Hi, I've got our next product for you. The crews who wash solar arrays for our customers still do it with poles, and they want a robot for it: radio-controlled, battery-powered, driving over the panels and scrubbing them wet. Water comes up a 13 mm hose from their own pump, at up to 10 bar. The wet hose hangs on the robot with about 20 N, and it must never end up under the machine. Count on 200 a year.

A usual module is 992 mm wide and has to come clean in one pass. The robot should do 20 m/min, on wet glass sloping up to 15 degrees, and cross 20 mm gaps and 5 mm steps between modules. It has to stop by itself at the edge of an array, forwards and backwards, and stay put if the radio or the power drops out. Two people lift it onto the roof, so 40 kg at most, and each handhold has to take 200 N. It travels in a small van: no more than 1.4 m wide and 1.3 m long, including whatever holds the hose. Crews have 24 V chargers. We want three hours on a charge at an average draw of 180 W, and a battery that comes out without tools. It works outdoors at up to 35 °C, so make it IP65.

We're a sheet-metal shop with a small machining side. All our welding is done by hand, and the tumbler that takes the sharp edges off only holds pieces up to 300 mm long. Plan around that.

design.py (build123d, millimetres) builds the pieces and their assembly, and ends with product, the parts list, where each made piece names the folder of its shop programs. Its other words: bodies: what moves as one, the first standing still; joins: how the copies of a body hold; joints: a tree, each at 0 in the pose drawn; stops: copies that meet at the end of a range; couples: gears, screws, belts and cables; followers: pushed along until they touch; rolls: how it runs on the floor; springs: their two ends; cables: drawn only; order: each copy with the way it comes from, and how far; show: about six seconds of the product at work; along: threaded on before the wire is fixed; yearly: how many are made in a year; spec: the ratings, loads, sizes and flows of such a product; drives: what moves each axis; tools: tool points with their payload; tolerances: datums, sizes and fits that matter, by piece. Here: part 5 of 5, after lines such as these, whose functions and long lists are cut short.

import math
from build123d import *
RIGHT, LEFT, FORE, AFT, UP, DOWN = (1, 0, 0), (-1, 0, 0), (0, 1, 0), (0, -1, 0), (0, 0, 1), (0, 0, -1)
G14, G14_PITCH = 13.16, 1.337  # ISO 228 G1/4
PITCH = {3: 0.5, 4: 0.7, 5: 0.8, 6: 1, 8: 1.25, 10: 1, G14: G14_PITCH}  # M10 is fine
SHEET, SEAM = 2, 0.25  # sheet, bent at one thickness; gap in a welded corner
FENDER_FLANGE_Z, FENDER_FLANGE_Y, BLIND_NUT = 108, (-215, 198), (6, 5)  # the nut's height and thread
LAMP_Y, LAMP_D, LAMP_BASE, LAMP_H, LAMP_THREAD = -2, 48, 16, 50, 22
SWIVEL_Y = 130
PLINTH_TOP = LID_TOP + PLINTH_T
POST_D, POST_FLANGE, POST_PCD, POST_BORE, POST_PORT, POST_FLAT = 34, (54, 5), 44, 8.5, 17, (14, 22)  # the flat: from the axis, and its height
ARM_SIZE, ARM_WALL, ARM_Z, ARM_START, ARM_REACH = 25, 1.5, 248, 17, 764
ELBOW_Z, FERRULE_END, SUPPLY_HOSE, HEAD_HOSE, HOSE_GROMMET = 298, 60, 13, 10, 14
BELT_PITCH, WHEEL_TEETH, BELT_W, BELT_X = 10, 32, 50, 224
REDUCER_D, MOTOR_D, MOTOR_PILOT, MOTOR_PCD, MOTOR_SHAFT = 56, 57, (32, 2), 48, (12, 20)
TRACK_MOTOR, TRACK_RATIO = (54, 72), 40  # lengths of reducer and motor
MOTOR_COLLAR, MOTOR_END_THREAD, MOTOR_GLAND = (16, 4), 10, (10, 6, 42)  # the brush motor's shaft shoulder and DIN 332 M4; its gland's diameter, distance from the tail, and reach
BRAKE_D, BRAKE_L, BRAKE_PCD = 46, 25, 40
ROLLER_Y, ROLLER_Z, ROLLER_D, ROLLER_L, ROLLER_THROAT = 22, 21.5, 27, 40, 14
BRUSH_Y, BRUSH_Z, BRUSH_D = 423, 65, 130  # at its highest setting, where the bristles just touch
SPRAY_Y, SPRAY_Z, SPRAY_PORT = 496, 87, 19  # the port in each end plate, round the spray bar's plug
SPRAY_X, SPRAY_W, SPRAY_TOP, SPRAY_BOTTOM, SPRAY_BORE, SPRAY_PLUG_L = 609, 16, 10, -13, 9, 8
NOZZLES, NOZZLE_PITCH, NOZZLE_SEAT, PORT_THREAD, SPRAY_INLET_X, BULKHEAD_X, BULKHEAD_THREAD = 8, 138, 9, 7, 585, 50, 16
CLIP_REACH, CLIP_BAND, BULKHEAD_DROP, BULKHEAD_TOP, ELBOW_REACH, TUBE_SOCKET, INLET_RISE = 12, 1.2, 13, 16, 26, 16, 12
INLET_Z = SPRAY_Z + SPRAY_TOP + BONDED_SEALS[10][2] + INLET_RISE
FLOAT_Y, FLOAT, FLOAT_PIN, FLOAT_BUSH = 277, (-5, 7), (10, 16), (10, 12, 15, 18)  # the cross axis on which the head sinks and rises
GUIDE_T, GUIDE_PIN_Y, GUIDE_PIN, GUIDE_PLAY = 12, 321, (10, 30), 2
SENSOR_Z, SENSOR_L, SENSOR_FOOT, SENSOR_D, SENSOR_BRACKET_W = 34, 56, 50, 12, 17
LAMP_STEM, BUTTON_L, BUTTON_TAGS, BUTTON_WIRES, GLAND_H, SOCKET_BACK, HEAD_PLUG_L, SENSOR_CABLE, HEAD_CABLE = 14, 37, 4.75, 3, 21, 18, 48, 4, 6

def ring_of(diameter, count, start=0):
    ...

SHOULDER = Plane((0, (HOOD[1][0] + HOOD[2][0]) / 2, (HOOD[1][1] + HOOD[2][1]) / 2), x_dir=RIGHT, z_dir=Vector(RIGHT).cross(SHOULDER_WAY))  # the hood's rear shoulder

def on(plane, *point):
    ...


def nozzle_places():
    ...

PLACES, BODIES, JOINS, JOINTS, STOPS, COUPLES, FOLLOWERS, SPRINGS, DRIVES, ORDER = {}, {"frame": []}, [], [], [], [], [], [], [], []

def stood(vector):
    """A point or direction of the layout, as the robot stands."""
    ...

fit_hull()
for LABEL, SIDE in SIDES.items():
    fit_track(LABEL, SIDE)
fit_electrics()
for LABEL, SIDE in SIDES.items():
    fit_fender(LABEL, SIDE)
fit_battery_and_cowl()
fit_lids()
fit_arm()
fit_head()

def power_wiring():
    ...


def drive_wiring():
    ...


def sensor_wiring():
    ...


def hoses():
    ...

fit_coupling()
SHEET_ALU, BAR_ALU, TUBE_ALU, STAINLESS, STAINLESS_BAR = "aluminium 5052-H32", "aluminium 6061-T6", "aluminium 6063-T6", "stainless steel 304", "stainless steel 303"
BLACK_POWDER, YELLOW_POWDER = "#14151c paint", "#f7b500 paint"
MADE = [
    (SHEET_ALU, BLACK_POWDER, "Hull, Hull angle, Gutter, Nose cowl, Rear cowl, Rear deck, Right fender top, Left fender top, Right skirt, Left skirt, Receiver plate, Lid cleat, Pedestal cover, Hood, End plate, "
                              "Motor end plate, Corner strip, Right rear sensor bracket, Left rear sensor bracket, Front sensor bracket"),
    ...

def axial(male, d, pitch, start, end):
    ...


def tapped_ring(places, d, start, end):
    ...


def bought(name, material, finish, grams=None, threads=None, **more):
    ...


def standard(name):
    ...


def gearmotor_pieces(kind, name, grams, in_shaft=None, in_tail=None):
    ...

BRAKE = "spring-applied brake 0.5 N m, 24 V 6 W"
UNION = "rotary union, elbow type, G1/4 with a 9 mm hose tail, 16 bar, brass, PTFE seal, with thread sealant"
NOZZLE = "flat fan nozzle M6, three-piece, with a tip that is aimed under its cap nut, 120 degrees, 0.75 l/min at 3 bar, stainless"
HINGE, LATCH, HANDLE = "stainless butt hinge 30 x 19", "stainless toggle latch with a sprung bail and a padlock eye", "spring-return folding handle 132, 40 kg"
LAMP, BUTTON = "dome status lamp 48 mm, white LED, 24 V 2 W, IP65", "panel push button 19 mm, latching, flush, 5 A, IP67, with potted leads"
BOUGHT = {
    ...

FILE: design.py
    "Clinch nut M4": standard("CLINCH M4"), "Standoff": standard("STANDOFF M3x10"), "Stud M4x10": standard("STUD M4x10"), "Stud M4x20": standard("STUD M4x20"),
    "Grooved pin 6x12": bought("grooved pin 6 x 12, round head, ISO 8746, A1", STAINLESS_BAR, "stainless steel"),
    "O-ring": {"bought": "ORING 60x3"}, "Sleeve O-ring": {"bought": "ORING 15x1.5"}, "Screw O-ring": {"bought": "ORING 8x1.5"},
    "Blind nut M4": bought("self-clinching blind nut M4, closed end, stainless", STAINLESS, "stainless steel", threads=axial(False, 4, PITCH[4], -0.9, BLIND_NUT[1])),
    **{f"Bearing {size} {ring} ring": standard(f"BEARING {size}") for size in (688, 6002, 6005) for ring in ("inner", "outer")},
    "Wheel washer": bought("mudguard washer M5 x 25 x 1.5, A2", STAINLESS, "stainless steel"),
    "Disc washer": bought("mudguard washer M4 x 20 x 1.5, A2", STAINLESS, "stainless steel"),
    **{name: bought(f"shoulder screw {d} x {length}, M8, ISO 7379, A2, with a nylon locking patch", STAINLESS, "stainless steel", threads=axial(True, 8, 1.25, -2.8, -13))
       for name, (d, length) in (("Guide pin", GUIDE_PIN), ("Float pin", FLOAT_PIN))},
    "Knob": bought("knurled thumb screw M4 x 10", "PA6", "black plastic", 4, axial(True, 4, 0.7, 0, -10)),
    "Blind rivet 3.2x6": bought("blind rivet 3.2 x 6, countersunk, sealed, aluminium", "aluminium", "aluminium", set=True),
    "Blind rivet 3.2x7": bought("blind rivet 3.2 x 7, countersunk, sealed, aluminium", "aluminium", "aluminium", set=True),
    "Blind rivet 3.2x8": bought("blind rivet 3.2 x 8, dome head, aluminium, black", "aluminium", BLACK_POWDER, set=True),
    "Blind rivet 3.2x10": bought("blind rivet 3.2 x 10, dome head, sealed, aluminium", "aluminium", "aluminium", set=True),
    "Key 4x4x14": bought("parallel key DIN 6885 A 4 x 4 x 14", "steel C45", "steel"),
    "Key 5x5x14": bought("parallel key DIN 6885 A 5 x 5 x 14, A4", "stainless steel 316", "stainless steel"),
    "Bore circlip 32": bought("bore circlip DIN 472 32 x 1.2, groove 33.7 x 1.3", "spring steel", "blackened steel", flexible=True),
    "Bore circlip 47": bought("bore circlip DIN 472 47 x 1.75, groove 49.5 x 1.85", "stainless spring steel 301", "stainless steel", flexible=True),
    "Shaft circlip 25": bought("shaft circlip DIN 471 25 x 1.2, groove 23.9 x 1.3", "stainless spring steel 301", "stainless steel", flexible=True),
    "Shaft circlip 20": bought("shaft circlip DIN 471 20 x 1.2, groove 19 x 1.3", "stainless spring steel 301", "stainless steel", flexible=True),
    "R-clip": bought("R-clip 3.2 mm, for 12 to 16 mm pin, DIN11024, stainless A2", "stainless spring steel 301", "stainless steel", flexible=True),
    "Shaft seal": bought("rotary shaft seal 20 x 35 x 7, type A, nbr", "rubber NBR", "black rubber"),
    "Bogie bush": bought("flanged plain bush 10 x 12 x 7, flange 18, plastic", "acetal (POM)", "dark grey plastic"),
    "Float bush": bought("flanged plain bush 10 x 12 x 15, flange 18, plastic", "acetal (POM)", "dark grey plastic"),
    "Head bush": bought("flanged plain bush 16 x 18 x 12, flange 24, plastic", "acetal (POM)", "dark grey plastic"),
    "Arm bush": bought("flanged plain bush 20 x 23 x 11.5, flange 30, plastic", "acetal (POM)", "dark grey plastic"),
    "Arm washer": bought("nylon washer 21 x 37 x 3, black", "PA6", "black plastic"),
    **gearmotor_pieces("Track", "brushless planetary gear motor 24 V 100 W, 3000 rpm, 40:1, with Hall encoder", (480, 260, 560, 200),
                       in_tail=tapped_ring(ring_of(BRAKE_PCD, 3, -90), 3, -sum(TRACK_MOTOR), 10 - sum(TRACK_MOTOR))),
    **gearmotor_pieces("Brush", "brushless planetary gear motor 24 V 150 W, 3000 rpm, 10:1, with Hall encoder and winding thermistor, IP65, 300 N on its shaft", (360, 170, 700, 280),
                       in_shaft=tapped_ring([(0, 0)], 4, MOTOR_SHAFT[1], MOTOR_SHAFT[1] - MOTOR_END_THREAD)),
    "Heat pad": bought("thermal gap pad 55 x 2.5, self-adhesive, 3 W/m K", "silicone", "grey rubber", 18),
    "Brake": bought(BRAKE, "steel", "zinc steel", 220), "Brake disc": bought(BRAKE, "steel", "steel", 20),
    "Track belt": bought("timing belt T10, 50 wide, 1120 long, corded polyurethane with a K6 guide in a 24 mm toothless lane and a 6 mm rubber tread of 35 Shore A", "rubber", "black rubber", flexible=True),
    "Brush sleeve": bought("brush sleeve 130 x 110 for a 70 mm octagonal tube, tufted with 0.2 mm nylon bristles", "PP", "#20222a plastic", 150),
    "Hinge fixed leaf": bought(HINGE, STAINLESS, "stainless steel"), "Hinge moving leaf": bought(HINGE, STAINLESS, "stainless steel"),
    "Latch base": bought(LATCH, STAINLESS, "stainless steel"), "Latch lever": bought(LATCH, STAINLESS, "stainless steel"), "Latch bail": bought(LATCH, STAINLESS, "stainless steel"),
    "Handle base": bought(HANDLE, STAINLESS, "#3a3d48 steel", 55), "Handle grip": bought(HANDLE, "PA6-GF30", "#1b1c22 plastic", 55),
    "Battery strap": bought("hook-and-loop strap 20 x 400", "fabric", "black fabric", 8, flexible=True),
    "Cable grommet": bought("split rubber grommet for a 16 hole, bore 6", "rubber", "black rubber", flexible=True),
    "Hose grommet": bought("rubber grommet for a 14 hole, bore 10", "rubber", "black rubber", flexible=True),
    "Slot edging": bought("rubber grommet strip for 1.5 mm sheet, 190 long", "rubber", "grey rubber", flexible=True),
    "Arm end bush": bought("rubber end bush for 25 x 1.5 square tube, bore 13", "rubber EPDM", "black rubber"),
    "Hose clip": bought("P-clip 10 mm, M4", "PA6", "black plastic", flexible=True), "Cable clip": bought("P-clip 6 mm, M4", "PA6", "black plastic", flexible=True),
    "Rotary union spindle": bought(UNION, "brass C360", "brass", 25, axial(True, G14, G14_PITCH, 0, -9)),
    "Rotary union elbow": bought(UNION, "brass C360", "brass", 70),
    "Hose ferrule": bought("crimp ferrule for 13 mm hose", "aluminium", "aluminium"),
    "Push-in fitting": bought("push-in fitting G1/4, 10 mm tube, with thread sealant", "brass C360", "nickel", threads=axial(True, G14, G14_PITCH, 0, -7)),
    "Bulkhead elbow": bought("push-in bulkhead elbow M16 x 1, 10 mm tube", "acetal (POM)", "black plastic", 18, axial(True, BULKHEAD_THREAD, 1, -SHEET, 10)),
    "Spray elbow": bought("swivelling push-in elbow M10 x 1, 10 mm tube, nickel-plated brass, 16 bar", "brass C360", "nickel", 30, axial(True, 10, 1, 0, -PORT_THREAD)),
    "Head hose coupling": bought("quick coupling for 10 mm hose", STAINLESS, "stainless steel"),
    "Fan nozzle body": bought(NOZZLE, STAINLESS_BAR, "stainless steel", threads=axial(True, 6, 1, 0, -PORT_THREAD) + axial(True, 8, 0.75, 4, NOZZLE_SEAT)),
    "Fan nozzle tip": bought(NOZZLE, STAINLESS_BAR, "stainless steel"),
    "Fan nozzle cap": bought(NOZZLE, STAINLESS_BAR, "stainless steel", threads=axial(False, 8, 0.75, NOZZLE_SEAT - 4, NOZZLE_SEAT + 0.5)),
    "Blanking screw M10x1": bought("screw plug DIN908 M10x1, A2, blackened, hexagon socket 5", STAINLESS, "blackened steel", threads=axial(True, 10, 1, 0, -SPRAY_PLUG_L)),
    "Battery": bought("lithium-ion battery pack 24 V 25 Ah (600 Wh), with protection board and thermistor, a keyed two-pole socket and a charging socket", "ABS", "#2456a8 plastic", 3600),
    "Battery plug": bought("keyed two-pole battery plug XT90 with its contacts, 45 A", "PA6", "yellow plastic", 8),
    "Motor driver": bought("brushless motor driver 24 V 15 A, with a current limit that is set and a thermistor input", "aluminium", "#30333b aluminium", 160),
    "Fuse holder": bought("two-way fuse holder on one feed, with blade fuses of 30 A and 3 A", "PA6", "black plastic", 45),
    "Contactor": bought("contactor 40 A, coil 24 V 2 W", "PA6", "black plastic", 90),
    "Distribution block": bought("distribution block 2 x 5, 60 A", "PA6", "dark grey plastic", 60),
    "Radio receiver": bought("radio receiver module 2.4 GHz, 5 V 0.2 W, potted, IP67", "ABS", "dark grey plastic", 10),
    "Edge sensor": bought("ultrasonic sensor M12, 24 V 0.5 W, 20 to 150 mm, IP67", "PBT-GF30", "black plastic", 15, axial(True, SENSOR_D, 1, 0, SENSOR_L - 12)),
    "Sensor nut": bought("thin nut M12 x 1", "PA6-GF30", "black plastic", threads=axial(False, SENSOR_D, 1, 0, 4)),
    "Status lamp base": bought(LAMP, "PC", "#2b2024 plastic", 25, axial(True, LAMP_THREAD, 1, 0, -LAMP_STEM)), "Status lamp dome": bought(LAMP, "PC", "white plastic", 10),
    "Lamp nut": bought("thin nut M22 x 1", "PA6", "black plastic", threads=axial(False, LAMP_THREAD, 1, 0, 5)),
    "Power button": bought(BUTTON, STAINLESS, "stainless steel", 18, axial(True, 19, 1, 0, -16)), "Power button cap": bought(BUTTON, STAINLESS, "stainless steel", 3),
    "Power button nut": bought("thin nut M19 x 1", "brass C360", "nickel", threads=axial(False, 19, 1, 0, 3)),
    "Cable gland": bought("cable gland M12 x 1.5, for 3 to 6.5 mm cable, IP68", "PA6", "black plastic", threads=axial(True, 12, 1.5, 0, -8)),
    "Twin gland": bought("cable gland M12 x 1.5 with a two-hole insert for 2 mm wires, IP68", "PA6", "black plastic", threads=axial(True, 12, 1.5, 0, -8)),
    "Vent": bought("membrane vent M12 x 1.5, IP68", "PA6", "black plastic", threads=axial(True, 12, 1.5, 0, -8)),
    "Gland nut": bought("lock nut M12 x 1.5", "PA6", "black plastic", threads=axial(False, 12, 1.5, 0, 5)),
    "Head socket": bought("sealed panel socket, 3 poles of 15 A and 6 for signals, keyed", "PA6", "black plastic", 14, axial(True, 12, 1.5, 0, -9) + axial(True, 12, 1, 3, 11)),
    "Head plug": bought("sealed plug 15 across, moulded on its lead, 3 poles of 15 A and 6 for signals, keyed", "PA6", "black plastic", 14, axial(False, 12, 1, 3, 11)),
    "Radio socket": bought("sealed panel socket M8 A, 4 poles, 3 A, keyed, IP67", "PA6", "black plastic", 7, axial(True, 12, 1.5, 0, -9) + axial(True, 8, 1, 3, 11)),
    "Radio plug": bought("sealed angled plug M8 A, 4 poles, 3 A, keyed, IP67", "PA6", "black plastic", 6, axial(False, 8, 1, 3, 11)),
    "Socket nut": bought("thin nut M16 x 1", "brass C360", "nickel", threads=axial(False, 16, 1, 0, 4)),
}


def driven(degrees):
    """Both tracks and their road rollers, after the wheels have turned so far."""
    return {"right track": degrees, "left track": degrees, **{joint["name"]: round(degrees * WHEEL_TEETH * BELT_PITCH / (math.pi * ROLLER_D)) for joint in JOINTS if "roller" in joint["name"]}}


product = {
    "name": "Solar panel cleaning robot",
    "yearly": 200,
    "pieces": {**{name: {"folder": name.lower().replace(" ", "_"), "material": material, "finish": finish} for material, finish, names in MADE for name in names.split(", ")}, **BOUGHT},
    "bodies": BODIES, "joins": JOINS, "joints": JOINTS, "stops": STOPS, "couples": COUPLES, "followers": FOLLOWERS, "springs": SPRINGS, "drives": DRIVES,
    "tools": [{"on": "Brush core-1", "at": stood((0, BRUSH_Y, 0)), "payload_kg": 0.5}],  # the water that the bristles hold
    # 24 V power rail: battery (25 Ah, 40 A peak), one keyed two-pole plug, 30 A fuse, 40 A contactor and distribution block, on 6 mm2 wire; 2.5 mm2 pairs on to the three 15 A drivers.
    # 24 V control rail, 0.7 A: from its own 3 A fuse through the power button to the board, on 0.5 mm2 wire. The button is the stop: it drops the contactor and sets both brakes.
    # 5 V rail, 1 A: the board's converter, for its microcontroller, its tilt sensor and the radio receiver.
    # Track motors (7 A peak): left and right driver; one cable each holds the three phases and the Hall encoder's five cores.
    # Brush motor (12 A peak): brush driver; the same cores and one for the winding's thermistor, through the sealed socket and plug and the hood to the motor's gland.
    # That driver is set to the rated 7.3 A, with 12 A for two seconds; it stops the brush when the winding reaches 110 C, and reports it to the board.
    # Brakes (0.25 A each), contactor coil and status lamp: four switched outputs of the board, by two cores each.
    # Drivers' speed, direction and pulse lines, the four edge sensors and the receiver: one multi-core cable each, to its own plug on the board; the receiver's parts at a sealed plug under the fender.
    # Charging: at the pack's own socket, through its protection board, which also reads the thermistor.
    "cables": power_wiring() + drive_wiring() + sensor_wiring() + hoses(),
    "order": ORDER,
    "tolerances": {"together": [["Track plate", "Guide arm"]]},  # the dowels' holes are reamed through both, and the two stay a pair
    "rolls": {"along": stood(FORE), "wheels": [["right track", "Wheel disc-1"], ["right idler", "Wheel disc-2"], ["left track", "Wheel disc-3"], ["left idler", "Wheel disc-4"]], "driven_by": "right track"},
    "show": [{"move": {"brush": 720}, "seconds": 1, "steady": True},
             {"move": {"brush": 2160, **driven(450), "swivel": 45}, "seconds": 2, "steady": True},
             {"move": {"brush": 3600, **driven(900), "swivel": -45, "float": 2}, "seconds": 2, "steady": True},
             {"move": {"brush": 5040, **driven(450), "swivel": 0, "float": 0}, "seconds": 2, "steady": True}],
    "spec": {"grams": 35000,
             "volts": 24, "watts": 180, "run_hours": 3, "ip": 65,  # the mean draw while it cleans a slope
             "flows": [{"of": "water", "bar": 10, "in": stood(inlet), "out": stood(outlet), "bore": bore} for inlet, outlet, bore in (
                 ((0, SWIVEL_Y - FERRULE_END + 5, ELBOW_Z), (0, SWIVEL_Y + POST_FLAT[0], PLINTH_TOP + POST_PORT), 4),
                 (on(SHOULDER, BULKHEAD_X, 0, -SHEET), on(SHOULDER, BULKHEAD_X + ELBOW_REACH - TUBE_SOCKET - 2, 0, -BULKHEAD_DROP), 4),
                 ((SPRAY_INLET_X, SPRAY_Y - ELBOW_REACH + TUBE_SOCKET + 2, INLET_Z), (nozzle_places()[0], SPRAY_Y, SPRAY_Z + SPRAY_BOTTOM - NOZZLE_SEAT - 3), 1))],
             "loads": [{"on": f"Handle grip-{k}", "newtons": 200, "way": list(UP)} for k in (1, 2)]
             + [{"on": "Hose arm-1", "newtons": 20, "way": list(DOWN), "at": stood((0, SWIVEL_Y - ARM_REACH, ARM_Z))}, {"in": "Spray bar-1", "bar": 10}]},
}
